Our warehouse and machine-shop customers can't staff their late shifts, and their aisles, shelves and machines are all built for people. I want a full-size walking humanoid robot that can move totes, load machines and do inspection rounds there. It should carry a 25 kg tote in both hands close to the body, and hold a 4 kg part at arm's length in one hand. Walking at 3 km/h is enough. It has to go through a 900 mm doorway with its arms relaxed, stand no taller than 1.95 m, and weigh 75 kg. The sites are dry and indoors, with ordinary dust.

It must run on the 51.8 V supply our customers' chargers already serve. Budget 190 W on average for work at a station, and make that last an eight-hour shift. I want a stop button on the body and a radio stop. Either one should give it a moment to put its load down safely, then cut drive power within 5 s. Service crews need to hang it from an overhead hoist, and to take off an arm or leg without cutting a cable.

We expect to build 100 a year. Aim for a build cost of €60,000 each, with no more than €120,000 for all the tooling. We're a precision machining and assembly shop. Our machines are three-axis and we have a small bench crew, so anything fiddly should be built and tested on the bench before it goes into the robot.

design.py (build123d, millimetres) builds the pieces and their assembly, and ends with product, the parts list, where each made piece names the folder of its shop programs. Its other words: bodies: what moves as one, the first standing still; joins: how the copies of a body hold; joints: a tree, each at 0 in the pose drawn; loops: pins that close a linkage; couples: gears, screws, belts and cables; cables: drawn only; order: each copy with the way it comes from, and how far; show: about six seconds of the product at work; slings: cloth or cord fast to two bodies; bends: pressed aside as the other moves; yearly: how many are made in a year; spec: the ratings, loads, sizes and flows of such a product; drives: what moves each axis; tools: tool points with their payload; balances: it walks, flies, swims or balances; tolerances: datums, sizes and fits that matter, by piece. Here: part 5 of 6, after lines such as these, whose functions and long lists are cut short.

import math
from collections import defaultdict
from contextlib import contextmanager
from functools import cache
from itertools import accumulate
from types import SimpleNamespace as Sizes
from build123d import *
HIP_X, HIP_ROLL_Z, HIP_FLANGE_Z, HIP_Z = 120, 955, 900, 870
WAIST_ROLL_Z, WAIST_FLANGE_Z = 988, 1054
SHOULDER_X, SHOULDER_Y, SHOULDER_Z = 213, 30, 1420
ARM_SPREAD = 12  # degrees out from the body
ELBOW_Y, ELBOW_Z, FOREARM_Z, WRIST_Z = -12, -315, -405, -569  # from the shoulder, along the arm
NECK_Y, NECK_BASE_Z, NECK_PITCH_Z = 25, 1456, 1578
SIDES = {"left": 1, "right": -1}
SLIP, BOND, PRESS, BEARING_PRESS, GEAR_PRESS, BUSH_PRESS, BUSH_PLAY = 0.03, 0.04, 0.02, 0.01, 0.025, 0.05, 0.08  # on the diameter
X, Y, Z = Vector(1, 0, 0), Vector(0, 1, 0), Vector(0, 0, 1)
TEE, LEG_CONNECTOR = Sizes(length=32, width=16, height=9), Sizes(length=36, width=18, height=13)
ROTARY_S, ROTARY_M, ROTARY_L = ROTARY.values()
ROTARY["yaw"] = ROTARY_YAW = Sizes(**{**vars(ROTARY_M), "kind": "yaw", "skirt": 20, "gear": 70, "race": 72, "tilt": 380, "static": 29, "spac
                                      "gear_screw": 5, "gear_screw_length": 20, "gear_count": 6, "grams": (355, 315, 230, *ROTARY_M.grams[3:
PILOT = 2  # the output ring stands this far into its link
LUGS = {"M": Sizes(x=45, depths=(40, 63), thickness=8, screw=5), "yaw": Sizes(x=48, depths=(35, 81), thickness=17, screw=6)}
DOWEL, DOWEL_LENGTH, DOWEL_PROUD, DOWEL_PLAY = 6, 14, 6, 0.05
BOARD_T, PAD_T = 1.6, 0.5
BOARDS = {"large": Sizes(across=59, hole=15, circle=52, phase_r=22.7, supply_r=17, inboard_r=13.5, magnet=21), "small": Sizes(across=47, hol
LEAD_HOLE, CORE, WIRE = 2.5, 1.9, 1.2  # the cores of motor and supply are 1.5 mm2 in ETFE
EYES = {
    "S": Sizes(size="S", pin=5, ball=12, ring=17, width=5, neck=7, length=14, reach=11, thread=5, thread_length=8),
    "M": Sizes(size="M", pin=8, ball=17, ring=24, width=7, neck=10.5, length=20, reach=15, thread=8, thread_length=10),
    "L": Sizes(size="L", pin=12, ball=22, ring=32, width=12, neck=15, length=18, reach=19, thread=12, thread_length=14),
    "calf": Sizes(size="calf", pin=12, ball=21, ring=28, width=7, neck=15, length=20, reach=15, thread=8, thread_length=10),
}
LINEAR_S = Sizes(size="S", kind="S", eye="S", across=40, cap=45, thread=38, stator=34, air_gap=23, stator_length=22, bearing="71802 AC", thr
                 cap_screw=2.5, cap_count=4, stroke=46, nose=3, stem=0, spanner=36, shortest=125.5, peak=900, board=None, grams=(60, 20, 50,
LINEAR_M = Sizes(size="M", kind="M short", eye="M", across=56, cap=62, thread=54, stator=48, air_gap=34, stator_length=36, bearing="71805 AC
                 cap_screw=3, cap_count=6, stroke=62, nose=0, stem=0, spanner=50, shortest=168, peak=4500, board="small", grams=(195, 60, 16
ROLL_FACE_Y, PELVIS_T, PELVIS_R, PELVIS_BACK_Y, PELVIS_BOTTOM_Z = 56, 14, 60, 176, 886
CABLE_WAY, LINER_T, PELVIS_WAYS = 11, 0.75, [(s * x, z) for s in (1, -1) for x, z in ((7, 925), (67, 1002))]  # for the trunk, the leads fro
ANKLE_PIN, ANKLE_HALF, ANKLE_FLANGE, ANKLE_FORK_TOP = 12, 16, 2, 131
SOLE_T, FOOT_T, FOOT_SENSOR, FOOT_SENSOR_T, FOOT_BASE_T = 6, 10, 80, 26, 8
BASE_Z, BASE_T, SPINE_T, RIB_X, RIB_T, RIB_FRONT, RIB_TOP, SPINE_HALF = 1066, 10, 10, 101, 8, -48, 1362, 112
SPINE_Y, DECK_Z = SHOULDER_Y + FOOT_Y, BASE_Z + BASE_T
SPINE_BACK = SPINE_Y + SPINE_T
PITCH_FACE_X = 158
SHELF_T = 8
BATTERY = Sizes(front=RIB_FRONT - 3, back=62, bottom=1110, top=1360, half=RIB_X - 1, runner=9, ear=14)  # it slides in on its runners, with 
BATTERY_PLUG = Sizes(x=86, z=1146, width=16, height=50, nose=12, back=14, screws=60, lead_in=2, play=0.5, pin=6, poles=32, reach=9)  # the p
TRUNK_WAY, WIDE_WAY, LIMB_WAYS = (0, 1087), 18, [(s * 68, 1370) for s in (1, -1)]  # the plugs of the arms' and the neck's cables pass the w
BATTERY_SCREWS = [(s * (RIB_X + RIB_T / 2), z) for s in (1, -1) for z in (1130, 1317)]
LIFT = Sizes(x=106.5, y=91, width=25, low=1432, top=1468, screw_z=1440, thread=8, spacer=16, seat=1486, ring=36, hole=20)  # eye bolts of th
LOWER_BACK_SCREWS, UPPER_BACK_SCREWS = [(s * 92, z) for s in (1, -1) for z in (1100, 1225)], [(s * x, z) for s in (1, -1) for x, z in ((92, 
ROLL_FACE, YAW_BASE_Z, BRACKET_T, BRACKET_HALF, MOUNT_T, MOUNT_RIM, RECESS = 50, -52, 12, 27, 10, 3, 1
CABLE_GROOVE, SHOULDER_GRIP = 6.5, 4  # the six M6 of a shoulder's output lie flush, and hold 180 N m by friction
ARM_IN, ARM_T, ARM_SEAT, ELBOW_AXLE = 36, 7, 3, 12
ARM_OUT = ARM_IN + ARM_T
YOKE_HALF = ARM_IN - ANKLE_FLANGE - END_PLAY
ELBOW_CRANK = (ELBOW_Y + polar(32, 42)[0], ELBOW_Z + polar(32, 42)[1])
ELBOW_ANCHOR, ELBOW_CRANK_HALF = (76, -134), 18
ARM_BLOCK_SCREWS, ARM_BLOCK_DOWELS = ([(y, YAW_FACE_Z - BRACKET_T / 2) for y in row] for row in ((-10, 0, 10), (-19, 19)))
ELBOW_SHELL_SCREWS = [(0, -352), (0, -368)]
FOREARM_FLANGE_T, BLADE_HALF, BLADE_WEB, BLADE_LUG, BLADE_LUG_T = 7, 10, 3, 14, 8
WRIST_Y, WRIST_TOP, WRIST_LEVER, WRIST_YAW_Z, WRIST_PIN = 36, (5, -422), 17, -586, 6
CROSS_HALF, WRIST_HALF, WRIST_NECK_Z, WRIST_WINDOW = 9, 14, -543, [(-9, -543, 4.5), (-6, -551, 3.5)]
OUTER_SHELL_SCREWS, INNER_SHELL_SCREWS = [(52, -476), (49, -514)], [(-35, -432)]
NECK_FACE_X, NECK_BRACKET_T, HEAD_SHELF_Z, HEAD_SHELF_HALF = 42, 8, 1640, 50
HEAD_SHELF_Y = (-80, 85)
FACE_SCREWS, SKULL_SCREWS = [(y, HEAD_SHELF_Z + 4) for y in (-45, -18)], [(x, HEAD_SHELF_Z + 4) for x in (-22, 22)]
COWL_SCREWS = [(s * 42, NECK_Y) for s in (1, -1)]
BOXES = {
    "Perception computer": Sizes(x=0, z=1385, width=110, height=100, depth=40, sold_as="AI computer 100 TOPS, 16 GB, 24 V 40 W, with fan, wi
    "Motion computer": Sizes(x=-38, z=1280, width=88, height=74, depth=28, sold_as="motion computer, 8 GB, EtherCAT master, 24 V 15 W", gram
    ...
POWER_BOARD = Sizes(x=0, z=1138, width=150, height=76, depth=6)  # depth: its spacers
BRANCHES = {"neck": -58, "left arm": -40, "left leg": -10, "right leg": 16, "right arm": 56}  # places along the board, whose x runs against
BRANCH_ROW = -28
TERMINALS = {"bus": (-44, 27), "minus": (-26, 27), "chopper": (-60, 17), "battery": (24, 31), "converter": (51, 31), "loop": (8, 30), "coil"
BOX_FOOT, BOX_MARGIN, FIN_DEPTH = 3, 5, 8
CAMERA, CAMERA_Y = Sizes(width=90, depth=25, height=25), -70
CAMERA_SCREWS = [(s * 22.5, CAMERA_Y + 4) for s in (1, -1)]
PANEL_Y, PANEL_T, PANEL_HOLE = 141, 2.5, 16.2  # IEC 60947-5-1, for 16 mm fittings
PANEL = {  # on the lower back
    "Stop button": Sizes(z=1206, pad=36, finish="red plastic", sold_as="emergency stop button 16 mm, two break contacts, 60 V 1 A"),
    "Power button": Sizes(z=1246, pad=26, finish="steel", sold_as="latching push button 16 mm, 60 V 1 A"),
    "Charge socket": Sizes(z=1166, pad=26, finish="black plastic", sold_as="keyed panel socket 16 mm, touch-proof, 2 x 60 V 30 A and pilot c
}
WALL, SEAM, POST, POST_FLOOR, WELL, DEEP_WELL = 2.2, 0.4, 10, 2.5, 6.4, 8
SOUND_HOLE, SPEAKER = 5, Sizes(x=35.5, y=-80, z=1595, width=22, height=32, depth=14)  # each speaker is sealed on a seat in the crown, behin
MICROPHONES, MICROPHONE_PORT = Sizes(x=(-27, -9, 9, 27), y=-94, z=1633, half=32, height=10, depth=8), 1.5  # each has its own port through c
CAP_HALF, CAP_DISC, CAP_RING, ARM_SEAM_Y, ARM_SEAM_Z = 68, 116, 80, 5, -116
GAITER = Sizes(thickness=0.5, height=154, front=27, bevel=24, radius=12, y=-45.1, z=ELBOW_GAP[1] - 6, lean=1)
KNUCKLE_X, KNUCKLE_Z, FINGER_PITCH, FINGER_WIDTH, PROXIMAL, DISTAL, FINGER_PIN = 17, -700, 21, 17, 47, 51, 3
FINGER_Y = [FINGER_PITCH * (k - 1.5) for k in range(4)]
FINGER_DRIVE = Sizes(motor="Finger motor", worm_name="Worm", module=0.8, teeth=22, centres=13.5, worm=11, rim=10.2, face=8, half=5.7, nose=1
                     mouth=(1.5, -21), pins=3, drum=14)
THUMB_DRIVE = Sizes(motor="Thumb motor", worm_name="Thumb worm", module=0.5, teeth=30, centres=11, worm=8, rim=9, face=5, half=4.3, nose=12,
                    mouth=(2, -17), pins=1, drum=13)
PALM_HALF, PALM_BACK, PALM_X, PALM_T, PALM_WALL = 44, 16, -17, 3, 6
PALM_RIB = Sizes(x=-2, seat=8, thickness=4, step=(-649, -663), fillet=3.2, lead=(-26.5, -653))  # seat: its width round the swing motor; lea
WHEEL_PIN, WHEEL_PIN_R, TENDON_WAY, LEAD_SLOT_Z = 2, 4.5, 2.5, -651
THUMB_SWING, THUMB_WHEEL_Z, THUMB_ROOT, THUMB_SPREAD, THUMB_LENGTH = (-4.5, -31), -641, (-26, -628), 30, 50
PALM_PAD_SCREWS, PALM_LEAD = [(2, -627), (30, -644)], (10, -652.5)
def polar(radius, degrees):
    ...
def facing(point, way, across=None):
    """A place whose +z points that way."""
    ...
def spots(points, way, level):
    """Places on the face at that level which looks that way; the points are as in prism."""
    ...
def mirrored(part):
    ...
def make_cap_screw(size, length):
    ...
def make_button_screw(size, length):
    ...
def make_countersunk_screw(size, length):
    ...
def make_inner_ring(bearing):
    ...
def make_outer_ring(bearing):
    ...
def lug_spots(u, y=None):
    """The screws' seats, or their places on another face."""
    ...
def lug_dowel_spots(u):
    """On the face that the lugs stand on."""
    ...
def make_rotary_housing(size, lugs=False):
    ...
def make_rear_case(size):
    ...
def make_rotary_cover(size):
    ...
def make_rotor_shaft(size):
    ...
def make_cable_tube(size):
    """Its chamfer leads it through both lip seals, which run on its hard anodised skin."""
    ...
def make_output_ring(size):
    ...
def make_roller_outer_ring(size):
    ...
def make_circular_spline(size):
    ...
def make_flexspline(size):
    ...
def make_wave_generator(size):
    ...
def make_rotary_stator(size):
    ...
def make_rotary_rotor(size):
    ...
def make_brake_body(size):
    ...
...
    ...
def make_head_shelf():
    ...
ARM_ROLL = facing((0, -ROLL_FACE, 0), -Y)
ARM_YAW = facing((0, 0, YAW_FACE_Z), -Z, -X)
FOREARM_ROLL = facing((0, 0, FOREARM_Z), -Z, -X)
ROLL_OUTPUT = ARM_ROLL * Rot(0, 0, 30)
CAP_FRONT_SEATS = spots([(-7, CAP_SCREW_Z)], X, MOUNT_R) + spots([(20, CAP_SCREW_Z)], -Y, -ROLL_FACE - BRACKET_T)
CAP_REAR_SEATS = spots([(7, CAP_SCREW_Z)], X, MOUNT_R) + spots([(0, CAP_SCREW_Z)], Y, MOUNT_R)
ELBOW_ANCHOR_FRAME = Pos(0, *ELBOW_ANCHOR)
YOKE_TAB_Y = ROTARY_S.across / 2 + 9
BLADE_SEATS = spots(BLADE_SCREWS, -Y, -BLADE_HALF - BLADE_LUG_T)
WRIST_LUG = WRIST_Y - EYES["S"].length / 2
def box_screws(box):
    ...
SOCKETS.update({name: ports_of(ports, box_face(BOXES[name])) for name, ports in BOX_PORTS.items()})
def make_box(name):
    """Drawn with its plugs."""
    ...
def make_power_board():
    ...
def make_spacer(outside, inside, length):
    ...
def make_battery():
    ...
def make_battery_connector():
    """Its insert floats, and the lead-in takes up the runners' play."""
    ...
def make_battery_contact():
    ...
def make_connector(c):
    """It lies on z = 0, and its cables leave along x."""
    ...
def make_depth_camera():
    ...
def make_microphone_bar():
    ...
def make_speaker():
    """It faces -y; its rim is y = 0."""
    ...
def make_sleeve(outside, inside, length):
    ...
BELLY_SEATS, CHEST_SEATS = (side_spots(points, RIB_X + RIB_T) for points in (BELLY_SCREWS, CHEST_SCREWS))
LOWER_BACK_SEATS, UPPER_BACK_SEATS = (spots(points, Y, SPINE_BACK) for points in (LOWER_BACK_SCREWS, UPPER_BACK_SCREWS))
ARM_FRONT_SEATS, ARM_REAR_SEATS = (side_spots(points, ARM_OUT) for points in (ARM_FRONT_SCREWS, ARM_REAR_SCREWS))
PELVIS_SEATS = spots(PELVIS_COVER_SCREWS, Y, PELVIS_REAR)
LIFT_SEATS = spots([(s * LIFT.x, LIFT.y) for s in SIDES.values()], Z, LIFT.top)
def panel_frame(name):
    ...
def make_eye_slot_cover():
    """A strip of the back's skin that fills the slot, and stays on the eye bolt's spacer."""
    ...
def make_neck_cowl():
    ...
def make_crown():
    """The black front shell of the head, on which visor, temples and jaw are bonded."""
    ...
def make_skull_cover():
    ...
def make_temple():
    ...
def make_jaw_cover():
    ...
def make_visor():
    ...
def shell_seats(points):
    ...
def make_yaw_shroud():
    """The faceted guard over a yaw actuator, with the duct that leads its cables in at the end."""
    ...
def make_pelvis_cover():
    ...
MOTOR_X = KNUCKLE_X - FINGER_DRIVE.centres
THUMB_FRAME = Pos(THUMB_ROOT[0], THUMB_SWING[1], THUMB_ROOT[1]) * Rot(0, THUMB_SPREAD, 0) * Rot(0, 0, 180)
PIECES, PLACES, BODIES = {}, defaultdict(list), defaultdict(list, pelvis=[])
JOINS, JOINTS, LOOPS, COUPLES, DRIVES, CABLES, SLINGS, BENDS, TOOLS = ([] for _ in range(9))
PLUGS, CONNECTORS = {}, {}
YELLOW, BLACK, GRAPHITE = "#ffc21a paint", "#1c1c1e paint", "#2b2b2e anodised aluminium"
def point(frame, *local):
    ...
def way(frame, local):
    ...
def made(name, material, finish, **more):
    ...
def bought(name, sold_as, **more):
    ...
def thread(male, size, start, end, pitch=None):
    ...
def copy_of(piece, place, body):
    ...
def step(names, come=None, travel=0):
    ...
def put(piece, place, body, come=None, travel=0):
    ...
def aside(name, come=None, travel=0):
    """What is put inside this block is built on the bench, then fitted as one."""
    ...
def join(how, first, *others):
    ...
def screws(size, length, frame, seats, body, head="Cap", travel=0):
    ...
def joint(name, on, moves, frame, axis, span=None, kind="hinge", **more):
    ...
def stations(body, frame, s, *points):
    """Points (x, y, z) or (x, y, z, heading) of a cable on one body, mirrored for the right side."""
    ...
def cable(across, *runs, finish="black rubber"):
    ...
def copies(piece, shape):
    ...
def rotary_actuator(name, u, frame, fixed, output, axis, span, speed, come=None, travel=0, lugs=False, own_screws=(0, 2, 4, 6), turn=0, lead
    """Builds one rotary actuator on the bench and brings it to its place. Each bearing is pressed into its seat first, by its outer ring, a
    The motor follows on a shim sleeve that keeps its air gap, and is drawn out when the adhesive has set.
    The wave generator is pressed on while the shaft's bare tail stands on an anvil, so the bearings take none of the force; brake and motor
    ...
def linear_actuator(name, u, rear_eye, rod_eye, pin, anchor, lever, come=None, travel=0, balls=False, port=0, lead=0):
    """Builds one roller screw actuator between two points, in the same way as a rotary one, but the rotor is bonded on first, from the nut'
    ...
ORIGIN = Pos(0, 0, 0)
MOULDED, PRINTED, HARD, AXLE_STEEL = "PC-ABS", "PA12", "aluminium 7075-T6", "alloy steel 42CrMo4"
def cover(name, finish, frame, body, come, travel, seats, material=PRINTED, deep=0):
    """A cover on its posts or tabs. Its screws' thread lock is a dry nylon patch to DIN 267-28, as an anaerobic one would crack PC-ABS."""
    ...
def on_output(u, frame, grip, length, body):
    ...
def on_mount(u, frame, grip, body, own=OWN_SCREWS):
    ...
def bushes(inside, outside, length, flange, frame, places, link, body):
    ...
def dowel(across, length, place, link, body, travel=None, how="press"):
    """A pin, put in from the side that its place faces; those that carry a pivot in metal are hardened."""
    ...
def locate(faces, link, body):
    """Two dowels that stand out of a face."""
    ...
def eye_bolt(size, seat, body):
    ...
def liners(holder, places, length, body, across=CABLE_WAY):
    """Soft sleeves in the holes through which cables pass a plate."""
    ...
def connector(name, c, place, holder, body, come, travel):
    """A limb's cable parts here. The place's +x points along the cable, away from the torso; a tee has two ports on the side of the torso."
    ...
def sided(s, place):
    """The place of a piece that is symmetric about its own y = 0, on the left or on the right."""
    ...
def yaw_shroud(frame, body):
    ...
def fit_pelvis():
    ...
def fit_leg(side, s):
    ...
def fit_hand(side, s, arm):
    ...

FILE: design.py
def fit_forearm(side, s, arm):
    forearm, cross, hand = (f"{side} {n}" for n in ("forearm", "wrist cross", "hand"))
    turned_, down = arm * sided(s, ORIGIN), way(arm, -Z)
    put(made("Forearm flange", HARD, YELLOW), turned_, forearm, down, 10)
    on_output(ROTARY_S, arm * FOREARM_ROLL, FOREARM_FLANGE_T - PILOT, 12, forearm)
    frame = put(made("Forearm frame", HARD, YELLOW), turned_, forearm, down, 25)
    screws(5, 35, turned_, BLADE_SEATS, forearm)
    connector(f"{side} forearm", TEE, arm * facing((s * 27, BLADE_WEB / 2, -476), Y, -Z), frame, forearm, Y, 15)
    cover("Forearm outer shell", YELLOW, turned_, forearm, way(turned_, X), 45, shell_seats(OUTER_SHELL_SCREWS))
    cover("Forearm inner shell", YELLOW, turned_, forearm, way(turned_, -X), 35, shell_seats(INNER_SHELL_SCREWS))
    with aside(f"{side} hand", down, 40):
        fit_hand(side, s, arm)
    dowel(WRIST_PIN, 2 * WRIST_HALF, arm * facing((0, 0, WRIST_Z), -Y), frame, forearm)
    motors = []
    for y, which in ((-1, "front"), (1, "rear")):
        top, low = (point(arm, s * x, y * WRIST_Y, z) for x, z in (WRIST_TOP, (WRIST_LEVER, WRIST_Z)))
        motors.append(linear_actuator(f"{side} {which} wrist", LINEAR_S, top, low, Y * s, forearm, hand, Y * y, 50, balls=True, lead=90 * y * s))
        for (x, z), body in ((WRIST_TOP, forearm), ((WRIST_LEVER, WRIST_Z), hand)):
            eye_bolt("S", arm * facing((s * x, y * WRIST_LUG, z), Y * y), body)
    joint(f"{side} wrist pitch", forearm, cross, arm * Pos(0, 0, WRIST_Z), Y * s, [-50, 50])
    joint(f"{side} wrist yaw", cross, hand, arm * Pos(0, 0, WRIST_YAW_Z), way(arm, -X), [-25, 25])
    # 15 kg on a level hand ask 530 N of each, 0.21 of the 0.4 N m that its motor gives for good; the screws' 900 N set the peak
    DRIVES.extend([{"joint": f"{side} wrist pitch", "by": motors[0], "rated": 18, "peak": 30, "speed": 150, "with": f"{side} wrist yaw"},
                   {"joint": f"{side} wrist yaw", "by": motors[1], "rated": 18, "peak": 30, "speed": 150, "with": f"{side} wrist pitch"}])


def arm_frame(s):
    return Pos(s * SHOULDER_X, SHOULDER_Y, SHOULDER_Z) * Rot(0, -s * ARM_SPREAD, 0)


def fit_arm(side, s):
    arm, root = arm_frame(s), Pos(s * SHOULDER_X, SHOULDER_Y, SHOULDER_Z)
    bracket, yoke, upper, elbow = (f"{side} {n}" for n in ("shoulder bracket", "shoulder yoke", "upper arm", "elbow yoke"))
    down, out = way(arm, -Z), Vector(way(arm, X * s))
    holder = put(made(f"Shoulder bracket {side}", HARD, GRAPHITE), root, bracket, X * s, 10)
    connector(f"{side} shoulder", TEE, root * facing((s * (PITCH_FACE_X - SHOULDER_X + TEE.width / 2), 30, BRACKET_HALF), Z, Y), holder, bracket, Z, 12)
    on_output(ROTARY_M, PITCH_FRAMES[s], SHOULDER_GRIP, 16, bracket)
    roll, own = root * ARM_ROLL * Rot(0, 0, 180), OWN_SCREWS if s > 0 else (3, 7)
    rotary_actuator(f"{side} shoulder roll", ROTARY_M, roll, bracket, yoke, Y * -s, [-10 - ARM_SPREAD, 130 - ARM_SPREAD], 180, -Y, 110, own_screws=own, turn=30 + s * ARM_SPREAD, lead=-90 * s)
    on_mount(ROTARY_M, roll, MOUNT_T, bracket, own)
    with aside(f"{side} arm", -Y, 200):
        put(made("Shoulder yoke", HARD, GRAPHITE), arm, yoke)
        rotary_actuator(f"{side} arm yaw", ROTARY_M, arm * ARM_YAW, yoke, upper, way(arm, Z * s), [-90, 90], 180, down, 15, own_screws=OWN_SCREWS, lead=180)
        on_mount(ROTARY_M, arm * ARM_YAW, MOUNT_T, yoke)
        with aside(f"{side} arm block", down, 10):
            locate([arm * p for p in side_spots(ARM_BLOCK_DOWELS, ARM_IN)], put(made("Arm block", HARD, GRAPHITE), arm, upper), upper)
        on_output(ROTARY_M, arm * ARM_YAW, BRACKET_T - PILOT, 20, upper)
        with aside(f"{side} elbow", Y, 150):
            rotary_actuator(f"{side} forearm roll", ROTARY_S, arm * FOREARM_ROLL, elbow, f"{side} forearm", way(arm, Z * s), [-90, 90], 240, own_screws=ELBOW_OWN_SCREWS, lead=180)
            block = put(made("Elbow yoke", HARD, GRAPHITE), arm, elbow, way(arm, Z), 60)
            on_mount(ROTARY_S, arm * FOREARM_ROLL, MOUNT_T, elbow, ELBOW_OWN_SCREWS)
            bushes(ELBOW_AXLE, ELBOW_AXLE + 4, 10, ANKLE_FLANGE, arm, side_spots([(ELBOW_Y, ELBOW_Z)], YOKE_HALF), block, elbow)
            put(made("Elbow axle", AXLE_STEEL, "blackened steel"), arm * facing((0, ELBOW_Y, ELBOW_Z), X), upper, out, 90)
            motor = linear_actuator(f"{side} elbow", LINEAR_M, point(arm, 0, *ELBOW_ANCHOR), point(arm, 0, *ELBOW_CRANK), Vector(way(arm, X)), upper, elbow, way(arm, Z), 40, port=180 - 40 * s)
            dowel(EYES["M"].pin, 36, arm * facing((0, *ELBOW_CRANK), X * s), block, elbow)
            put(made("Arm anchor block", HARD, GRAPHITE), arm * ELBOW_ANCHOR_FRAME, upper, way(arm, Vector(0, -0.6, 0.8)), 40)
            put(made("Arm anchor pin", AXLE_STEEL, "blackened steel"), arm * facing((0, *ELBOW_ANCHOR), X), upper, out, 90)
        for hand, name in ((1, "left"), (-1, "right")):
            plate = put(made(f"Arm plate {name}", HARD, GRAPHITE), arm, upper, way(arm, X * hand), 15)
            if hand == s:
                connector(f"{side} upper arm", TEE, arm * facing((s * ARM_IN, -12, -214), X * -s, -Z), plate, upper, -Y, 40)
            holes = [(ELBOW_Y, ELBOW_Z), ELBOW_ANCHOR, *ARM_BLOCK_SCREWS, *anchor_screw_points("M", [ELBOW_ANCHOR_FRAME])]
            screws(4, 12, arm, spots(holes, X * hand, hand * ARM_OUT), upper, "Countersunk")
        cover("Arm front cover", YELLOW, arm, upper, -Y, 70, ARM_FRONT_SEATS, MOULDED)
        shell = cover("Elbow shell", YELLOW, arm, elbow, down, 100, spots(ELBOW_SHELL_SCREWS, Y, YOKE_TAB_Y))
        gaiter = put(made("Elbow gaiter", "fabric", "#262628 fabric"), arm * Pos(0, GAITER.y, GAITER.z) * Rot(GAITER.lean, 0, 0), elbow, -Y, 50)
        fit_forearm(side, s, arm)
    on_output(ROTARY_M, arm * ROLL_OUTPUT, SHOULDER_GRIP, 16, yoke)
    cap = cover(f"Shoulder cap front {side}", YELLOW, arm, yoke, -Y, 80, [sided(s, p) for p in CAP_FRONT_SEATS])
    cover(f"Shoulder cap rear {side}", YELLOW, arm, yoke, Y, 80, [sided(s, p) for p in CAP_REAR_SEATS])
    cover("Arm rear cover", YELLOW, arm, upper, Y, 110, ARM_REAR_SEATS, MOULDED)
    if s < 0:
        join("glue", cap, put(made("Trim ring", "resin", "#18181a plastic"), arm * facing((0, -CAP_HALF - 1.5, 0), -Y), yoke, -Y, 5))
    join("glue", gaiter, shell)
    SLINGS.append([gaiter, elbow, upper])
    BENDS.extend([gaiter, name] for name in BODIES[f"{side} elbow rod"] + BODIES[f"{side} elbow nut"] + BODIES[f"{side} elbow actuator"] if name.startswith(("Roller", "Front cap", "Guide", "Bearing", "Linear housing")))
    joint(f"{side} elbow", upper, elbow, arm * Pos(0, ELBOW_Y, ELBOW_Z), way(arm, -X), [0, 125])
    DRIVES.append({"joint": f"{side} elbow", "by": motor, "rated": 60, "peak": 110, "speed": 150})  # the motor gives 2400 N for good; 4500 N give 63 to 144 N m; the figures are rough averages over the range


def fit_head():
    with aside("neck", Z, 20):
        put(made("Neck shelf", HARD, GRAPHITE), ORIGIN, "torso")
        rotary_actuator("neck yaw", ROTARY_S, NECK_YAW, "torso", "neck", Z, [-60, 60], 180, Z, 10, own_screws=OWN_SCREWS, lead=90)
        on_mount(ROTARY_S, NECK_YAW, SHELF_T, "torso")
    screws(4, 12, ORIGIN, spots(SHELF_SCREWS, Z, NECK_BASE_Z - 3), "torso")
    cover("Neck cowl", "#0e0e10 paint", ORIGIN, "torso", Z, 90, spots(COWL_SCREWS, Z, NECK_BASE_Z + RECESS))
    put(made("Neck bracket", HARD, GRAPHITE), ORIGIN, "neck", Z, 20)
    on_output(ROTARY_S, NECK_YAW, 4, 12, "neck")
    rotary_actuator("neck pitch", ROTARY_S, NECK_PITCH, "neck", "head", X, [-30, 30], 180, X, 90, own_screws=OWN_SCREWS, lead=90)
    on_mount(ROTARY_S, NECK_PITCH, NECK_BRACKET_T, "neck")
    put(made("Head cheek plate", HARD, GRAPHITE), ORIGIN, "head", X, 10)
    on_output(ROTARY_S, NECK_PITCH, NECK_BRACKET_T - PILOT, 12, "head")
    top = HEAD_SHELF_Z + SHELF_T
    with aside("head shelf", Z, 20):
        put(made("Head shelf", "aluminium 6061-T6", GRAPHITE), ORIGIN, "head")
        taps = [thread(False, 3, (*p, top), (*p, top + 5)) for p in CAMERA_SCREWS]
        put(bought("Depth camera", "infrared stereo and colour camera, 1280 x 800, 0.1 to 5 m, USB 3, 3 W", grams=95, finish="black plastic", threads=taps), ORIGIN, "head", Z, 10)
        screws(3, 12, ORIGIN, spots(CAMERA_SCREWS, -Z, HEAD_SHELF_Z), "head")
    screws(4, 16, ORIGIN, spots(HEAD_CHEEK_SCREWS, Z, top), "head")
    with aside("face", -Y, 170):  # die-cut foam tape bonds the microphones and speakers, and seals each round its own port
        crown = put(made("Crown", PRINTED, "#1a1a1c paint"), ORIGIN, "head")
        join("glue", crown, put(bought("Microphone bar", "four-microphone line array with speaker amplifier, USB, 5 W", grams=12, finish="black plastic"), ORIGIN, "head", Y, 15))
        for s in SIDES.values():
            join("glue", crown, put(bought("Speaker", "boxed speaker 4 ohm 2 W", grams=15, finish="black plastic"), Pos(s * SPEAKER.x, SPEAKER.y, SPEAKER.z), "head", Y, 15))
    screws(3, 8, ORIGIN, side_spots(FACE_SCREWS, HEAD_SHELF_HALF + POST_FLOOR), "head", "Button")
    cover("Skull cover", YELLOW, ORIGIN, "head", Y, 130, spots(SKULL_SCREWS, Y, HEAD_SHELF_Y[1]))
    join("glue", crown, put(made("Visor", "resin", "#232326 plastic"), ORIGIN, "head", -Y, 120), put(made("Jaw cover", PRINTED, YELLOW), ORIGIN, "head", Vector(0, -0.8, -0.6), 120),
         *[put(made(f"Temple {side}", PRINTED, YELLOW), ORIGIN, "head", X * s, 40) for side, s in SIDES.items()])


def fit_torso():
    with aside("torso frame", -Y, 200):
        rotary_actuator("waist yaw", ROTARY_YAW, WAIST_YAW, "waist carrier", "torso", Z, [-60, 60], 180, lugs=True, own_screws=(1, 2), lead=180)
        yaw_shroud(WAIST_YAW, "waist carrier")
        put(made("Waist collar", HARD, GRAPHITE), WAIST_YAW, "torso", Z, 25)
        with aside("torso plates", Z, 10):
            liners(put(made("Torso base", HARD, GRAPHITE), ORIGIN, "torso"), [Pos(0, 0, DECK_Z)], BASE_T - PILOT, "torso")
            liners(spine := put(made("Spine plate", HARD, GRAPHITE), ORIGIN, "torso", Z, 10), spots([TRUNK_WAY], Y, SPINE_BACK), SPINE_T, "torso")
            liners(spine, spots(LIMB_WAYS, Y, SPINE_BACK), SPINE_T, "torso", WIDE_WAY)
            connector("neck", TEE, facing((6, SPINE_Y, NECK_BASE_Z - 20), -Y, -X), spine, "torso", -Y, 12)
            locate([f * p for f in PITCH_FRAMES.values() for p in lug_dowel_spots(ROTARY_M)], spine, "torso")
            for s in SIDES.values():
                put(made("Torso rib", "aluminium 6061-T6", GRAPHITE), Pos(s * (RIB_X + RIB_T / 2) - RIB_T / 2, 0, 0), "torso", X * s, 15)
            screws(4, 20, ORIGIN, spots(BASE_SCREWS, -Z, BASE_Z), "torso", "Countersunk")
            screws(4, 20, ORIGIN, spots(RIB_SCREWS, Y, SPINE_BACK), "torso")
        on_output(ROTARY_YAW, WAIST_YAW, WAIST_GRIP, 30, "torso")
    screws(LUGS["yaw"].screw, 30, WAIST_YAW, lug_spots(ROTARY_YAW), "waist carrier", travel=110)
    for side, s in SIDES.items():
        rotary_actuator(f"{side} shoulder pitch", ROTARY_M, PITCH_FRAMES[s], "torso", f"{side} shoulder bracket", -X, [-50, 170], 180, -Y, 100, lugs=True, lead=180)
        screws(LUGS["M"].screw, 16, PITCH_FRAMES[s], lug_spots(ROTARY_M), "torso")
        put(made("Lifting block", HARD, GRAPHITE), Pos(s * LIFT.x, 0, 0), "torso", Y, 10)
        screws(5, 20, Pos(s * LIFT.x, 0, 0), lift_seats(SPINE_BACK + 12), "torso")
    for name, box in BOXES.items():
        put(bought(name, box.sold_as, grams=box.grams, finish="black plastic" if name in ("Contactor", "Safety relay") else "aluminium"), ORIGIN, "torso", Y, 20)
        screws(3, 10, ORIGIN, spots(box_screws(box), Y, SPINE_BACK + BOX_FOOT), "torso")
    b = POWER_BOARD
    step([copy_of(bought("Board spacer", f"aluminium spacer 6 x 3.2 x {b.depth}", finish="aluminium"), p, "torso") for p in spots(box_screws(b), Y, SPINE_BACK)], Y, 10)
    put(made("Power board", "FR4", "green"), facing((b.x, SPINE_BACK + b.depth, b.z), Y, -X), "torso", Y, 15)
    screws(3, 16, ORIGIN, spots(box_screws(b), Y, SPINE_BACK + b.depth + BOARD_T), "torso")
    drawer = "float-mounted blind-mate drawer connector, 2 x 60 V 100 A, 2 x 30 A for charging and 4 signal contacts that mate last"
    contacts = [copy_of(bought("Battery contact", drawer, grams=12, material="brass C360", finish="brass"), place, "torso") for place in battery_poles(SPINE_BACK + BATTERY_PLUG.back)]
    step([copy_of(bought("Battery connector", drawer, grams=25, finish="black plastic"), ORIGIN, "torso"), *contacts], Y, 45)
    screws(3, 10, ORIGIN, spots(BATTERY_PLUG_SCREWS, Y, SPINE_BACK + BOX_FOOT), "torso")
    put(bought("Battery", "lithium NMC battery pack 14S 51.8 V 30 Ah, with protection board, thermistors, on/off input and a touch-proof drawer socket", grams=9000, finish="#33363b paint"), ORIGIN, "torso", -Y, 120)
    screws(4, 12, ORIGIN, spots(BATTERY_SCREWS, -Y, BATTERY.front), "torso")

def fit_body_covers():
    for side, seat in zip(SIDES, LIFT_SEATS):
        spacer = put(bought("Eye bolt spacer", f"steel spacer {LIFT.spacer} x {LIFT.thread + 0.4} x {LIFT.seat - LIFT.top}", material="mild steel S235", finish="zinc steel"), seat, "torso", Z, 30)
        join("glue", spacer, put(made(f"Eye slot cover {side}", PRINTED, YELLOW), ORIGIN, "torso", Z, 30))
        shank_ = thread(True, LIFT.thread, (0, 0, 0), (0, 0, LIFT.top - LIFT.seat - 12))
        put(bought("Lifting eye", f"eye bolt M{LIFT.thread}x30, form of DIN 580, for 140 kg", material="steel C45", finish="zinc steel", threads=[shank_]), seat * Pos(0, 0, LIFT.seat - LIFT.top), "torso", Z, 35)
    cover("Pelvis cover", "#2b2b2e paint", ORIGIN, "pelvis", Y, 110, PELVIS_SEATS, MOULDED)
    with aside("lower back", Y, 150):
        put(made("Lower back cover", MOULDED, YELLOW), ORIGIN, "torso")
        for name, fitting in PANEL.items():
            put(bought(name, fitting.sold_as, grams=18, finish=fitting.finish, threads=[thread(True, 16, (0, 0, 0), (0, 0, -12), 1)]), panel_frame(name), "torso", Y, 30)
            put(bought("Panel nut", "ring nut M16x1", finish="black plastic", threads=[thread(False, 16, (0, 0, 0), (0, 0, -4), 1)]), panel_frame(name) * Pos(0, 0, -PANEL_T), "torso", -Y, 30)
    screws(3, 8, ORIGIN, spots(LOWER_BACK_SCREWS, Y, SPINE_BACK + POST_FLOOR), "torso", "Button")
    cover("Belly cover", YELLOW, ORIGIN, "torso", -Y, 130, BELLY_SEATS, MOULDED, 25)
    cover("Upper back cover", YELLOW, ORIGIN, "torso", Y, 130, UPPER_BACK_SEATS, MOULDED)
    cover("Chest cover", YELLOW, ORIGIN, "torso", -Y, 140, CHEST_SEATS, MOULDED, 50)


fit_pelvis()
fit_torso()
fit_head()
fit_body_covers()
for side_, sign in SIDES.items():
    fit_leg(side_, sign)
    fit_arm(side_, sign)


# ---------------------------------------------------------------- Cables

TRUNK, LEG_CABLE, FLAT_CABLE, NECK_CABLE = 8, 6, 3.5, 2.6  # diameters; the flat cable is 3.5 x 6
LEG_LEAD, ARM_LEAD, LEAD = 5, 4, 3  # of an actuator in a leg and in an arm, and of sensors and logic
CHARGE_CORE = 3.5  # 4 mm2 in ETFE
# A cable twists in the bore of a hollow joint, and has a loop across any other. Free length, and the most that the joint's range takes of it:
# elbow 123 and 94, wrist 141 and 128, hip roll 161 and 101, hip pitch 127 and 112, knee 147 and 142, ankle 191 and 180, neck 90 and 73, waist 79 and 68


def on_board(u, v, heading):
    return -u, SPINE_BACK + POWER_BOARD.depth + BOARD_T, POWER_BOARD.z + v, heading


def branch(name):
    """One of the plugs along the power board's lower edge."""
    return on_board(BRANCHES[name], BRANCH_ROW, Y)


def terminal(name, heading=Y):
    return on_board(*TERMINALS[name], heading)


def entering(ends):
    return [[body, at, [-c for c in heading]] for body, at, heading in ends]


def leaving(unit, port):
    """The end of the plug in one of a unit's ports."""
    place, plug = SOCKETS[unit][port]
    return stations("torso" if unit in BOXES else "pelvis", place, 1, (0, 0, plug.proud, Z))


def into(unit, port):
    return entering(leaving(unit, port))


def wire_torso():
    back = lambda *points: stations("torso", ORIGIN, 1, *points)
    pack = lambda x, z: (BATTERY_PLUG.x + x, SPINE_BACK + BATTERY_PLUG.back, BATTERY_PLUG.z + z, Y)
    motion, switch, perception = "Motion computer", "EtherCAT switch", "Perception computer"
    cable(6, back(pack(0, BATTERY_PLUG.poles / 2), (92, 112, 1180), (87, 110, 1201), (68, 108, 1208, -X)), finish="red rubber")  # battery to main fuse and contactor
    cable(6, back((44, 110, 1183, -Z), terminal("bus", -Y)), finish="red rubber")  # contactor to the bus
    cable(4, back((20, 108, 1191, -X), (-6, 108, 1182), terminal("battery", -Y)), finish="red rubber")  # main fuse, ahead of the contactor, to the converter's and the stop loop's fuses
    cable(6, back(pack(0, -BATTERY_PLUG.poles / 2), (70, 116, 1136), (42, 116, 1154), terminal("minus", -Y)))  # battery minus to power board
    cable(LEAD, back(terminal("coil"), (11, 99, 1184), (20, 96, 1197, X)))  # contactor's coil
    cable(LEAD, back(terminal("loop"), (-3, 100, 1186), (8, 102, 1228), (14, 106, 1290), (30, 108, 1324), (78, 104, 1334), (97, 101, 1364), (97, 100, 1380, Z)))  # stop loop, through the safety relay's contacts
    cable(4, back(terminal("chopper"), (44, 110, 1150), (-50, 119, 1146), (-76, 120, 1186, Z), (-76, 118, 1310, Z), (-100, 98, 1350), (-102, 98, 1380, Z)))  # the chopper's fused branch
    cable(4, back(terminal("converter"), (-53, 116, 1167), (-52, 130, 1180, Z)), into("Converter", "supply"))
    cable(LEAD, leaving("Converter", "motion"), back((-42, 133, 1238, Z)), into(motion, "supply"))  # 24 V
    cable(LEAD, leaving("Converter", "perception"), back((-58, 132, 1236), (-40, 134, 1290), (20, 134, 1324), (62, 128, 1346), (71, 116, 1355, -Y)), into(perception, "supply"))  # 24 V
    cable(LEAD, leaving("Converter", "switch"), back((-24, 130, 1232), (-16, 128, 1262), (14, 128, 1266)), into(switch, "supply"))  # 24 V
    cable(LEAD, leaving(motion, "EtherCAT"), back((-110, 106, 1269, Y), (-96, 124, 1274, X), (0, 126, 1280, X), (96, 126, 1278, X), (110, 105, 1276, -Y)), into(switch, "EtherCAT"))
    cable(LEAD, leaving(motion, "Ethernet"), back((-112, 100, 1304, Z), (-108, 108, 1332), (-90, 110, 1353)), into(perception, "Ethernet"))
    cable(LEAD, leaving(motion, "relay"), back((-4, 138, 1316), (40, 136, 1340), (62, 126, 1378), (70, 108, 1399), (81, 102, 1404, X)))  # 24 V to the safety relay, and its stop signal back
    cable(LEAD, leaving(motion, "chopper"), back((-66, 134, 1320), (-92, 122, 1352), (-108, 108, 1380, Z)))  # the chopper's fault contact
    # The three leads of the lower back's fittings have 80 to spare, so that the cover comes off far enough to unplug them
    stop, power, charge = (PANEL[name].z for name in ("Stop button", "Power button", "Charge socket"))
    cable(LEAD, back((0, 117, stop, -Y), (2, 107, stop + 12, Z), (14, 122, 1230), (44, 133, 1216), (70, 132, 1204), (76, 128, 1240), (86, 120, 1320), (104, 108, 1364), (104, 106, 1380, Z)))  # stop button's two contacts to the safety relay
    cable(LEAD, back(pack(3, 5), (98, 118, 1168), (90, 126, 1214), (60, 130, 1234), (24, 112, 1240), (6, 110, power - 1), (0, 121, power, Y)))  # the battery's on/off input
    for v, across, finish in ((-2.5, CHARGE_CORE, "red rubber"), (0, WIRE, "yellow rubber"), (2.5, CHARGE_CORE, "black rubber")):  # the battery's two charge cores, and the pilot between them
        cable(across, back(pack(-3, -4 - v), (83, 123, 1136 - v), (59, 132, 1127 - v), (15, 133, 1113 - v), (-27 - v, 133, 1133 - v), (-35 - v, 118, 1149), (-15, 109, 1163 + v), (0, 127, charge + v, Y)), finish=finish)
    cable(TRUNK, back(branch("left leg"), (6, 122, 1136, Z), (30, 126, 1162, X), (58, 126, 1126, -Z), (25, 124, 1087, -X), (0, 99, 1087, -Y), (0, 77, 1087, -Y), (0, 25, 1101, -Y), (0, 0, 1076, -Z), (0, 0, 1054, -Z)),
          stations("waist carrier", ORIGIN, 1, (0, 0, 954, -Z)), stations("pelvis", ORIGIN, 1, (-5, 28, 920, Y), (-7, 58, 925, Y), (-7, 82, 925, Y), (-24, 118, 925), (-30, 146, 916, Y), (-6, 167, 910, X), (17, 143, 906, -Y)),
          into("Hip junction", "trunk"))
    cable(LEG_LEAD, back(branch("right leg"), (-8, 114, 1118), (6, 122, 1136, Z)))  # the trunk's second power plug
    cable(LEAD, leaving(switch, "trunk"), back((42, 128, 1250), (18, 118, 1232), (15, 114, 1190, -Z), (14, 124, 1154)))  # the trunk's CAN FD plug
    pelvis = lambda *points: stations("pelvis", ORIGIN, 1, *points)
    cable(LEG_LEAD, PLUGS["waist yaw"], stations("waist carrier", ORIGIN, 1, (0, -43, 951), (0, -30, 944, Y), (9, -6, 941)),
          pelvis((12, 26, 922), (6, 58, 924, Y), (6, 90, 924, Y), (22, 114, 927), (30, 136, 921), (14, 152, 917, -X), (-1, 134, 912, -Y)), into("Hip junction", "waist yaw"))
    cable(LEG_LEAD, PLUGS["waist roll"], into("Hip junction", "waist roll"))
    cable(2, leaving("Gyroscope", "lead"), pelvis((40, 54, 913, Z), (30, 50, 924), (15, 49, 927), (9.5, 58, 927, Y), (9.5, 84, 927, Y), (12, 112, 931), (4, 128, 924), (-8, 128, 904)), into("Hip junction", "gyroscope"))


def wire_head():
    on, tee = lambda body, *points: stations(body, ORIGIN, 1, *points), CONNECTORS["neck"]
    bore_up = lambda y: on("torso", (0, NECK_Y + y, 1442, Z), (0, NECK_Y + y, 1533, Z)) + on("neck", (9, NECK_Y + y, 1542, X), (21, NECK_Y + y, 1542, X), (30 - y, 42, 1545), (22 - y, 60, 1562), (8 - 2 * y, 62, 1590))
    cable(NECK_CABLE, on("torso", branch("neck"), (68, 116, 1122), (76, 124, 1180), (77, 114, 1240, Z), (76, 112, 1320, Z), (68, 98, 1358), (65, 84, 1367, -Y), (65, 68, 1367, -Y), (46, 60, 1380), (36, 66, 1416)), tee.left)
    cable(NECK_CABLE, leaving("EtherCAT switch", "neck"), on("torso", (56, 127, 1310), (76, 112, 1326)))  # the neck cable's CAN FD plug
    cable(LEAD, PLUGS["neck yaw"], on("torso", (-22, -16, 1460), (-12, -14, 1438), (20, 10, 1436), (36, 52, 1440)), tee.right)
    cable(NECK_CABLE, tee.out, on("torso", (-22, 56, 1430), (-12, 34, 1424)), bore_up(1.3), on("neck", (-12, 58, 1606)), entering(PLUGS["neck pitch"]))
    # The camera's cable is micro-coaxial, with plugs 6 wide that pass the neck's bore
    cable(NECK_CABLE, leaving("Perception computer", "camera"), on("torso", (6, 40, 1412)), bore_up(-1.3), on("neck", (2, 76, 1603)),
          on("head", (-20, 80, 1612), (-24, 66, 1626), (-8, 58, 1640), (0, 48, 1660), (0, 0, 1664), (0, CAMERA_Y + CAMERA.depth / 2, 1660, -Y)))
    m = MICROPHONES
    cable(LEAD, on("head", (20, CAMERA_Y + CAMERA.depth / 2, 1656, Y), (20, -42, 1646), (16, -34, 1610), (8, -44, 1574), (0, -64, 1584), (0, -70, 1620), (0, m.y + m.depth, m.z, -Y)))  # microphone bar, with 120 to spare for the crown
    for s in SIDES.values():
        for x, finish in ((s * 27, "red rubber"), (s * 29, "black rubber")):  # speakers
            cable(WIRE, on("head", (x, m.y + m.depth, m.z, Y), (x, -68, 1626), (x + s * 4, -58, 1610), (x + s * 6, SPEAKER.y + SPEAKER.depth, SPEAKER.z + 6, -Y)), finish=finish)


def wire_leg(side, s):
    leg, plug = Pos(s * HIP_X, 0, 0), CONNECTORS[f"{side} leg"]
    on = lambda body, *points: stations(f"{side} {body}", leg, s, *points)
    pelvis = lambda *points: stations("pelvis", ORIGIN, s, *points)
    cable(LEG_LEAD, PLUGS[f"{side} hip roll"], pelvis(*[(48, 148, 925), (24, 140, 897), (4, 132, 898)] if s > 0 else [(46, 140, 926), (30, 132, 908)]), into("Hip junction", f"{side} hip roll"))
    cable(LEG_CABLE, leaving("Hip junction", f"{side} leg"), pelvis((44, 96, 950), (60, 100, 972), (67, 94, 996), (67, 76, 1002, -Y), (67, 58, 1002, -Y), (72, 36, 1010)),
          on("hip carrier", (-20, 30, 1022), (10, 34, 1025), (26, 16, 1026, -Y), (12, -1, 1022), (0, 0, 1002, -Z)),
          on("hip fork", (0, 0, 896, -Z), (0, -9, 880), (0, -28, 866), (-14, -28, 844)), on("thigh", (-30, -8, 815)), plug.left)
    cable(LEG_CABLE, plug.out, on("thigh", (-34, -2, 720, -Z), (-34, -2, 610, -Z), (-30, 4, 555), (-16, 28, 515)), on("shin", (-4, 34, 475), (0, 38, 440), (0, 38, 420, -Z)))
    cable(LEG_LEAD, PLUGS[f"{side} hip yaw"], on("hip carrier", (0, -43, 1003), (0, -30, 1010, Y), (1, -2, 1012)))
    cable(LEG_LEAD, PLUGS[f"{side} knee"], on("thigh", (-34, -4, 700, -Z)))
    cable(LEG_LEAD, PLUGS[f"{side} hip pitch"], on("thigh", (-34, 0, 680, Z)))
    for which, x in (("outer", 1), ("inner", -1)):
        cable(LEG_LEAD, PLUGS[f"{side} {which} calf"], on("shin", (x * 22, 42, 420), (x * 2, 38, 432)))
    cable(LEAD, on("shin", (0, 38, 420, -Z), (0, 16, 360), (0, 6, 260), (0, 14, 205), (-17, 24, 172), (-12, 30, 146), (10, 26, 142), (20, 23, 122)), on("foot", (20, 25, 96), (22, 36, 70), (30, 44, 50), (*polar(FOOT_SENSOR / 2, 52), 34)))  # force sensor


def wire_arm(side, s):
    arm, root = arm_frame(s), Pos(s * SHOULDER_X, SHOULDER_Y, SHOULDER_Z)
    on = lambda body, *points: stations(f"{side} {body}", root if body == "shoulder bracket" else arm, s, *points)
    torso = lambda *points: stations("torso", ORIGIN, s, *points)
    shoulder, upper, forearm = (CONNECTORS[f"{side} {name}"] for name in ("shoulder", "upper arm", "forearm"))
    ports = lambda tee: (tee.left, tee.right)[::s]
    cable(LEAD, leaving("EtherCAT switch", f"{side} arm"), torso(*[(70, 126, 1312)] if s > 0 else [(-20, 128, 1314), (10, 124, 1326), (60, 116, 1324)], (82, 108, 1330)))  # the arm cable's CAN FD plug
    cable(FLAT_CABLE, stations("torso", ORIGIN, 1, branch(f"{side} arm")), torso((62, 121, 1120), (80, 127, 1170), (83, 114, 1240, Z), (82, 108, 1326, Z), (74, 96, 1364), (71, 84, 1373, -Y), (70, 68, 1373, -Y), (34, 40, 1385), (26, 30, 1405), (46, 30, 1420, X)),
          on("shoulder bracket", (-56.5, 0, 0, X), (-46, 0, 10.5, Z), (-48, -1, 26, Z), (-51, 6, 33)), ports(shoulder)[0])
    cable(FLAT_CABLE, shoulder.out, on("shoulder bracket", (-41, 58, 35), (-25.5, 61.5, 25.5, (X - Z).normalized()), (-7.5, 60, 7.5), (0, 49, 0, -Y)),
          on("shoulder yoke", (0, -49, 0, -Y), (0, -60, -11, -Z), (0, -60, -33, -Z), (0, -49, -44, Y), (0, -11, -44, Y), (0, 0, -55, -Z)), on("upper arm", (0, 0, -165, -Z), (16, -8, -180)), ports(upper)[0])
    cable(FLAT_CABLE, upper.out, on("upper arm", (32, -2, -252), (31, -14, -269), (28, -36, -274)), on("elbow yoke", (27, -40, -294), (26, -28, -303), (26, -12, -301, Y), (26, 16, -306), (14, 30, -310, -X), (0, 14, -311, -Y), (0, 0, -323, -Z)),
          on("forearm", (0, 0, -412, -Z), (8, 5, -430), (25, 6, -445)), ports(forearm)[1])
    cable(FLAT_CABLE, forearm.out, on("forearm", (28, 6, -514), (32, 15, -536), (55, 18, -557)), on("hand", (63, 16, -575), (46, 10, -587), (28, 6, -594), (26, 5, -616), (22, 5, -634)))
    cable(ARM_LEAD, PLUGS[f"{side} shoulder pitch"], torso((36, -4, 1414), (26, 28, 1405)))
    cable(ARM_LEAD, PLUGS[f"{side} shoulder roll"], on("shoulder bracket", (-20, 24, 46), (-20, 2, 43), (-34, -4, 37), (-43, 4, 32)), ports(shoulder)[1])
    cable(ARM_LEAD, PLUGS[f"{side} arm yaw"], on("shoulder yoke", (0, -44, -45)))
    cable(ARM_LEAD, PLUGS[f"{side} elbow"], on("upper arm", (26, 20, -176), (31, 0, -182)), ports(upper)[1])
    cable(LEAD, PLUGS[f"{side} forearm roll"], on("elbow yoke", (5, -40, -325), (16, -32, -312), (21, -16, -301), (22, 2, -303), (26, 16, -306)))
    cable(LEAD, PLUGS[f"{side} rear wrist"], on("forearm", (-14, 10, -436), (2, 7, -441), (17, 6, -448)), ports(forearm)[0])
    cable(LEAD, PLUGS[f"{side} front wrist"], on("forearm", (-14, -10, -436), (-10, 3, -434), (2, 7, -441)))
    cable(WIRE, on("hand", (20, 0, -607, X), (24, 0, -616), (22, 0, -634, -Z)))  # force sensor
    cable(WIRE, on("hand", (PALM_BACK, PALM_LEAD[0], LEAD_SLOT_Z - 1, -X), (PALM_X, *PALM_LEAD, -X)))  # palm pad
    for v, finish in ((-0.6, "red rubber"), (0.6, "black rubber")):  # the six motors
        for k, y in enumerate(FINGER_Y):
            (way_y, way_z), bend = ((8 * k - 10, LEAD_SLOT_Z), (9, y * 0.85 + v, -651)) if k else (PALM_RIB.lead, (7.5, y + 2 + v, -652))
            cable(1, on("hand", (PALM_BACK, way_y + v, way_z, -X), bend, (MOTOR_X, y + v, KNUCKLE_Z + FINGER_DRIVE.nose + FINGER_DRIVE.length, -Z)), finish=finish)
        cable(1, on("hand", (PALM_BACK, 21, LEAD_SLOT_Z + v, -X), (8, 19, v - 646), (6.5, 13, THUMB_WHEEL_Z + v, -Y)), finish=finish)
        cable(1, on("hand", (PALM_BACK, -12.5, LEAD_SLOT_Z + v, -X), (-3, -12.5, v - 652), (-18, -18, v - 640)),
              stations(f"{side} thumb", arm * sided(s, THUMB_FRAME), 1, (4, -13 * s, v - 14), (10.8, -14 * s, v - 36), (THUMB_DRIVE.centres, -6 * s, v - 40, Y * s)), finish=finish)


wire_torso()
wire_head()
for side_, sign in SIDES.items():
    wire_leg(side_, sign)
    wire_arm(side_, sign)


def both(**angles):
    return {f"{side} {name.replace('_', ' ')}": angle for name, angle in angles.items() for side in SIDES}


def grip(angle):
    return both(index_finger=angle, middle_finger=angle, ring_finger=angle, little_finger=angle)


def stride(lifted, standing):
    swing = {"hip pitch": 40, "knee": 65, "ankle pitch": 15, "hip yaw": 8, "hip roll": 4, "ankle roll": 5, "shoulder pitch": -15, "elbow": 15}
    return {**{f"{lifted} {name}": angle for name, angle in swing.items()}, **{f"{standing} {name}": 0 for name in swing}, f"{standing} shoulder pitch": 22, f"{standing} elbow": 35}


MOVES = [
    ({**stride("left", "right"), "waist roll": 3, "waist yaw": 6, "neck yaw": -6}, 1),
    ({**stride("right", "left"), "waist roll": -3, "waist yaw": -6, "neck yaw": 6}, 1.2),
    ({**both(hip_pitch=0, knee=0, ankle_pitch=0, hip_yaw=0, hip_roll=0, ankle_roll=0, shoulder_pitch=30, shoulder_roll=3, elbow=45, wrist_pitch=-15, wrist_yaw=-12, thumb_swing=45, thumb=-18),
      **grip(-8), "waist roll": 0, "waist yaw": 0, "neck yaw": 0, "neck pitch": 18}, 1.2),
    ({**both(shoulder_roll=-8, arm_yaw=-10, forearm_roll=20, wrist_pitch=8, thumb=4), **grip(50)}, 0.7),
    ({**both(shoulder_pitch=45, elbow=70, wrist_yaw=10), "waist yaw": 40, "neck yaw": 25, "neck pitch": 0}, 1.3),
    ({**both(shoulder_pitch=85, elbow=25, wrist_yaw=-10), "neck yaw": 0, "neck pitch": -10}, 1),
    ({**both(shoulder_roll=2, arm_yaw=0, forearm_roll=0, wrist_pitch=-10, thumb=-12), **grip(0)}, 0.6)]
POSES = list(accumulate((move for move, _ in MOVES), lambda pose, move: {**pose, **move}, initial={drive["joint"]: 0 for drive in DRIVES}))


if __name__ == "__main__":
    assembly = Compound(children=[
        *copies("Pelvis frame", make_pelvis_frame()),  # Pelvis frame
        *copies("Cable grommet 14", make_sleeve(CABLE_WAY - BOND, CABLE_WAY - 2 * LINER_T, PELVIS_T)),  # Cable grommet 14
        *copies("Rotary housing L", make_rotary_housing("L")),  # Rotary housing L
        *copies("Rotor shaft L", make_rotor_shaft("L")),  # Rotor shaft L
        *copies("Rotary motor rotor L", make_rotary_rotor("L")),  # Rotary motor rotor L
        *copies("Rotary motor stator L", make_rotary_stator("L")),  # Rotary motor stator L
        *copies("Bearing 6803 inner ring", make_inner_ring("6803")),  # Bearing 6803 inner ring
        *copies("Bearing 6803 outer ring", make_outer_ring("6803")),  # Bearing 6803 outer ring
        *copies("Rear case L", make_rear_case("L")),  # Rear case L
        *copies("Brake disc L", make_brake_disc("L")),  # Brake disc L
        *copies("Brake body L", make_brake_body("L")),  # Brake body L
        *copies("Cap screw M3x8, thread lock", make_cap_screw(3, 8)),  # Cap screw M3x8, thread lock
        *copies("Motor encoder ring 17", make_code_disc("L")),  # Motor encoder ring 17
        *copies("Motor encoder head 17", make_read_head("L")),  # Motor encoder head 17
        *copies("Shaft seal 13", make_lip_seal("L")),  # Shaft seal 13
        *copies("Cover seal 13", make_lip_seal("L")),  # Cover seal 13
        *copies("Crossed roller bearing inner ring L", make_output_ring("L")),  # Crossed roller bearing inner ring L
        *copies("Crossed roller bearing outer ring L", make_roller_outer_ring("L")),  # Crossed roller bearing outer ring L
        *copies("Circular spline L", make_circular_spline("L")),  # Circular spline L
        *copies("Flexspline L", make_flexspline("L")),  # Flexspline L
        *copies("Wave generator L", make_wave_generator("L")),  # Wave generator L
        *copies("Cable tube L", make_cable_tube("L")),  # Cable tube L
        *copies("Output encoder ring 13", make_magnet_ring(BOARDS[ROTARY_L.board].magnet, ROTARY_L.tube + 2 * BOND)),  # Output encoder ring 13
        *copies("Rotary cover L", make_rotary_cover("L")),  # Rotary cover L
        *copies("Thermal pad large", make_thermal_pad("large")),  # Thermal pad large
        *copies("Driver board large", make_driver_board("large")),  # Driver board large
        *copies("Cap screw M2.5x6, thread lock", make_cap_screw(2.5, 6)),  # Cap screw M2.5x6, thread lock
        *copies("Angle plug", make_angle_plug()),  # Angle plug
        *copies("Cap screw M3x40, thread lock", make_cap_screw(3, 40)),  # Cap screw M3x40, thread lock
        *copies("Cap screw M4x16, thread lock", make_cap_screw(4, 16)),  # Cap screw M4x16, thread lock
        *copies("Hip carrier", make_yaw_carrier(HIP_ROLL_Z - HIP_FLANGE_Z)),  # Hip carrier
        *copies("Cap screw M6x16, thread lock", make_cap_screw(6, 16)),  # Cap screw M6x16, thread lock
        *copies("Cap screw M6x20, thread lock", make_cap_screw(6, 20)),  # Cap screw M6x20, thread lock
        *copies("Waist carrier", make_yaw_carrier(WAIST_FLANGE_Z - WAIST_ROLL_Z)),  # Waist carrier
        *copies("Gyroscope", make_gyroscope()),  # Gyroscope
        *copies("Cap screw M2.5x12, thread lock", make_cap_screw(2.5, 12)),  # Cap screw M2.5x12, thread lock
        *copies("Hip junction", make_hip_junction()),  # Hip junction
        *copies("Pin 6x14", make_dowel(DOWEL, DOWEL_LENGTH)),  # Pin 6x14
        *copies("Rotary housing yaw with lugs", make_rotary_housing("yaw", lugs=True)),  # Rotary housing yaw with lugs
        *copies("Crossed roller bearing inner ring yaw", make_output_ring("yaw")),  # Crossed roller bearing inner ring yaw
        *copies("Crossed roller bearing outer ring yaw", make_roller_outer_ring("yaw")),  # Crossed roller bearing outer ring yaw
        *copies("Circular spline yaw", make_circular_spline("yaw")),  # Circular spline yaw
        *copies("Flexspline yaw", make_flexspline("yaw")),  # Flexspline yaw
        *copies("Wave generator yaw", make_wave_generator("yaw")),  # Wave generator yaw
        *copies("Rotary housing M with lugs", make_rotary_housing("M", lugs=True)),  # Rotary housing M with lugs
        *copies("Rotor shaft M", make_rotor_shaft("M")),  # Rotor shaft M
        *copies("Rotary motor rotor M", make_rotary_rotor("M")),  # Rotary motor rotor M
        *copies("Rotary motor stator M", make_rotary_stator("M")),  # Rotary motor stator M
        *copies("Rear case M", make_rear_case("M")),  # Rear case M
        *copies("Brake disc M", make_brake_disc("M")),  # Brake disc M
        *copies("Brake body M", make_brake_body("M")),  # Brake body M
        *copies("Crossed roller bearing inner ring M", make_output_ring("M")),  # Crossed roller bearing inner ring M
        *copies("Crossed roller bearing outer ring M", make_roller_outer_ring("M")),  # Crossed roller bearing outer ring M
        *copies("Circular spline M", make_circular_spline("M")),  # Circular spline M
        *copies("Flexspline M", make_flexspline("M")),  # Flexspline M
        *copies("Wave generator M", make_wave_generator("M")),  # Wave generator M
        *copies("Cable tube M", make_cable_tube("M")),  # Cable tube M
        *copies("Rotary cover M", make_rotary_cover("M")),  # Rotary cover M
        *copies("Yaw shroud", make_yaw_shroud()),  # Yaw shroud
        *copies("Waist collar", make_waist_collar()),  # Waist collar
        *copies("Torso base", make_torso_base()),  # Torso base
        *copies("Cable grommet 8", make_sleeve(CABLE_WAY - BOND, CABLE_WAY - 2 * LINER_T, BASE_T - PILOT)),  # Cable grommet 8
        *copies("Spine plate", make_spine_plate()),  # Spine plate
        *copies("Cable grommet 10", make_sleeve(CABLE_WAY - BOND, CABLE_WAY - 2 * LINER_T, SPINE_T)),  # Cable grommet 10
        *copies("Wide cable grommet", make_sleeve(WIDE_WAY - BOND, WIDE_WAY - 2 * LINER_T, SPINE_T)),  # Wide cable grommet
        *copies("Harness tee", make_connector(TEE)),  # Harness tee
        *copies("Leg connector", make_connector(LEG_CONNECTOR)),  # Leg connector
        *copies("Battery connector", make_battery_connector()),  # Battery connector
        *copies("Battery contact", make_battery_contact()),  # Battery contact
        *copies("Torso rib", make_torso_rib()),  # Torso rib
        *copies("Countersunk screw M4x20, thread lock", make_countersunk_screw(4, 20)),  # Countersunk screw M4x20, thread lock
        *copies("Cap screw M4x20, thread lock", make_cap_screw(4, 20)),  # Cap screw M4x20, thread lock
        *copies("Cap screw M6x30, thread lock", make_cap_screw(6, 30)),  # Cap screw M6x30, thread lock
        *copies("Cap screw M5x30, thread lock", make_cap_screw(5, 30)),  # Cap screw M5x30, thread lock
        *copies("Cap screw M5x20, thread lock", make_cap_screw(5, 20)),  # Cap screw M5x20, thread lock
        *copies("Cap screw M5x16, thread lock", make_cap_screw(5, 16)),  # Cap screw M5x16, thread lock
        *copies("Perception computer", make_box("Perception computer")),  # Perception computer
        *copies("Cap screw M3x10, thread lock", make_cap_screw(3, 10)),  # Cap screw M3x10, thread lock
        *copies("Motion computer", make_box("Motion computer")),  # Motion computer
        *copies("EtherCAT switch", make_box("EtherCAT switch")),  # EtherCAT switch
        *copies("Converter", make_box("Converter")),  # Converter
        *copies("Contactor", make_box("Contactor")),  # Contactor
        *copies("Safety relay", make_box("Safety relay")),  # Safety relay
        *copies("Brake chopper", make_box("Brake chopper")),  # Brake chopper
        *copies("Lifting block", make_lifting_block()),  # Lifting block
        *copies("Eye bolt spacer", make_spacer(LIFT.spacer, LIFT.thread + 0.4, LIFT.seat - LIFT.top)),  # Eye bolt spacer
        *copies("Eye slot cover left", make_eye_slot_cover()),  # Eye slot cover left
        *copies("Eye slot cover right", mirrored(make_eye_slot_cover())),  # Eye slot cover right
        *copies("Lifting eye", make_lifting_eye()),  # Lifting eye
        *copies("Board spacer", make_spacer(6, 3.2, POWER_BOARD.depth)),  # Board spacer
        *copies("Power board", make_power_board()),  # Power board
        *copies("Cap screw M3x16, thread lock", make_cap_screw(3, 16)),  # Cap screw M3x16, thread lock
        *copies("Battery", make_battery()),  # Battery
        *copies("Neck shelf", make_neck_shelf()),  # Neck shelf
        *copies("Rotary housing S", make_rotary_housing("S")),  # Rotary housing S
        *copies("Rotor shaft S", make_rotor_shaft("S")),  # Rotor shaft S
        *copies("Rotary motor rotor S", make_rotary_rotor("S")),  # Rotary motor rotor S
        *copies("Rotary motor stator S", make_rotary_stator("S")),  # Rotary motor stator S
        *copies("Bearing 6802 inner ring", make_inner_ring("6802")),  # Bearing 6802 inner ring
        *copies("Bearing 6802 outer ring", make_outer_ring("6802")),  # Bearing 6802 outer ring
        *copies("Rear case S", make_rear_case("S")),  # Rear case S
        *copies("Brake disc S", make_brake_disc("S")),  # Brake disc S
        *copies("Brake body S", make_brake_body("S")),  # Brake body S
        *copies("Motor encoder ring 15", make_code_disc("S")),  # Motor encoder ring 15
        *copies("Motor encoder head 15", make_read_head("S")),  # Motor encoder head 15
        *copies("Shaft seal 11", make_lip_seal("S")),  # Shaft seal 11
        *copies("Cover seal 11", make_lip_seal("S")),  # Cover seal 11
        *copies("Crossed roller bearing inner ring S", make_output_ring("S")),  # Crossed roller bearing inner ring S
        *copies("Crossed roller bearing outer ring S", make_roller_outer_ring("S")),  # Crossed roller bearing outer ring S
        *copies("Circular spline S", make_circular_spline("S")),  # Circular spline S
        *copies("Flexspline S", make_flexspline("S")),  # Flexspline S
        *copies("Wave generator S", make_wave_generator("S")),  # Wave generator S
        *copies("Cap screw M3x25, thread lock", make_cap_screw(3, 25)),  # Cap screw M3x25, thread lock
        *copies("Cable tube S", make_cable_tube("S")),  # Cable tube S
        *copies("Output encoder ring 11", make_magnet_ring(BOARDS[ROTARY_S.board].magnet, ROTARY_S.tube + 2 * BOND)),  # Output encoder ring 11
        *copies("Rotary cover S", make_rotary_cover("S")),  # Rotary cover S
        *copies("Thermal pad small", make_thermal_pad("small")),  # Thermal pad small
        *copies("Driver board small", make_driver_board("small")),  # Driver board small
        *copies("Cap screw M3x35, thread lock", make_cap_screw(3, 35)),  # Cap screw M3x35, thread lock
        *copies("Cap screw M3x45, thread lock", make_cap_screw(3, 45)),  # Cap screw M3x45, thread lock
        *copies("Cap screw M4x12, thread lock", make_cap_screw(4, 12)),  # Cap screw M4x12, thread lock
        *copies("Neck cowl", make_neck_cowl()),  # Neck cowl
        *copies("Button screw M3x8, thread lock", make_button_screw(3, 8)),  # Button screw M3x8, thread lock
        *copies("Neck bracket", make_neck_bracket()),  # Neck bracket
        *copies("Head cheek plate", make_head_cheek()),  # Head cheek plate
        *copies("Head shelf", make_head_shelf()),  # Head shelf
        *copies("Depth camera", make_depth_camera()),  # Depth camera
        *copies("Cap screw M3x12, thread lock", make_cap_screw(3, 12)),  # Cap screw M3x12, thread lock
        *copies("Microphone bar", make_microphone_bar()),  # Microphone bar
        *copies("Speaker", make_speaker()),  # Speaker
        *copies("Crown", make_crown()),  # Crown
        *copies("Skull cover", make_skull_cover()),  # Skull cover
        *copies("Visor", make_visor()),  # Visor
        *copies("Jaw cover", make_jaw_cover()),  # Jaw cover
        *copies("Temple left", make_temple()),  # Temple left
        *copies("Temple right", mirrored(make_temple())),  # Temple right
        *copies("Pelvis cover", make_pelvis_cover()),  # Pelvis cover
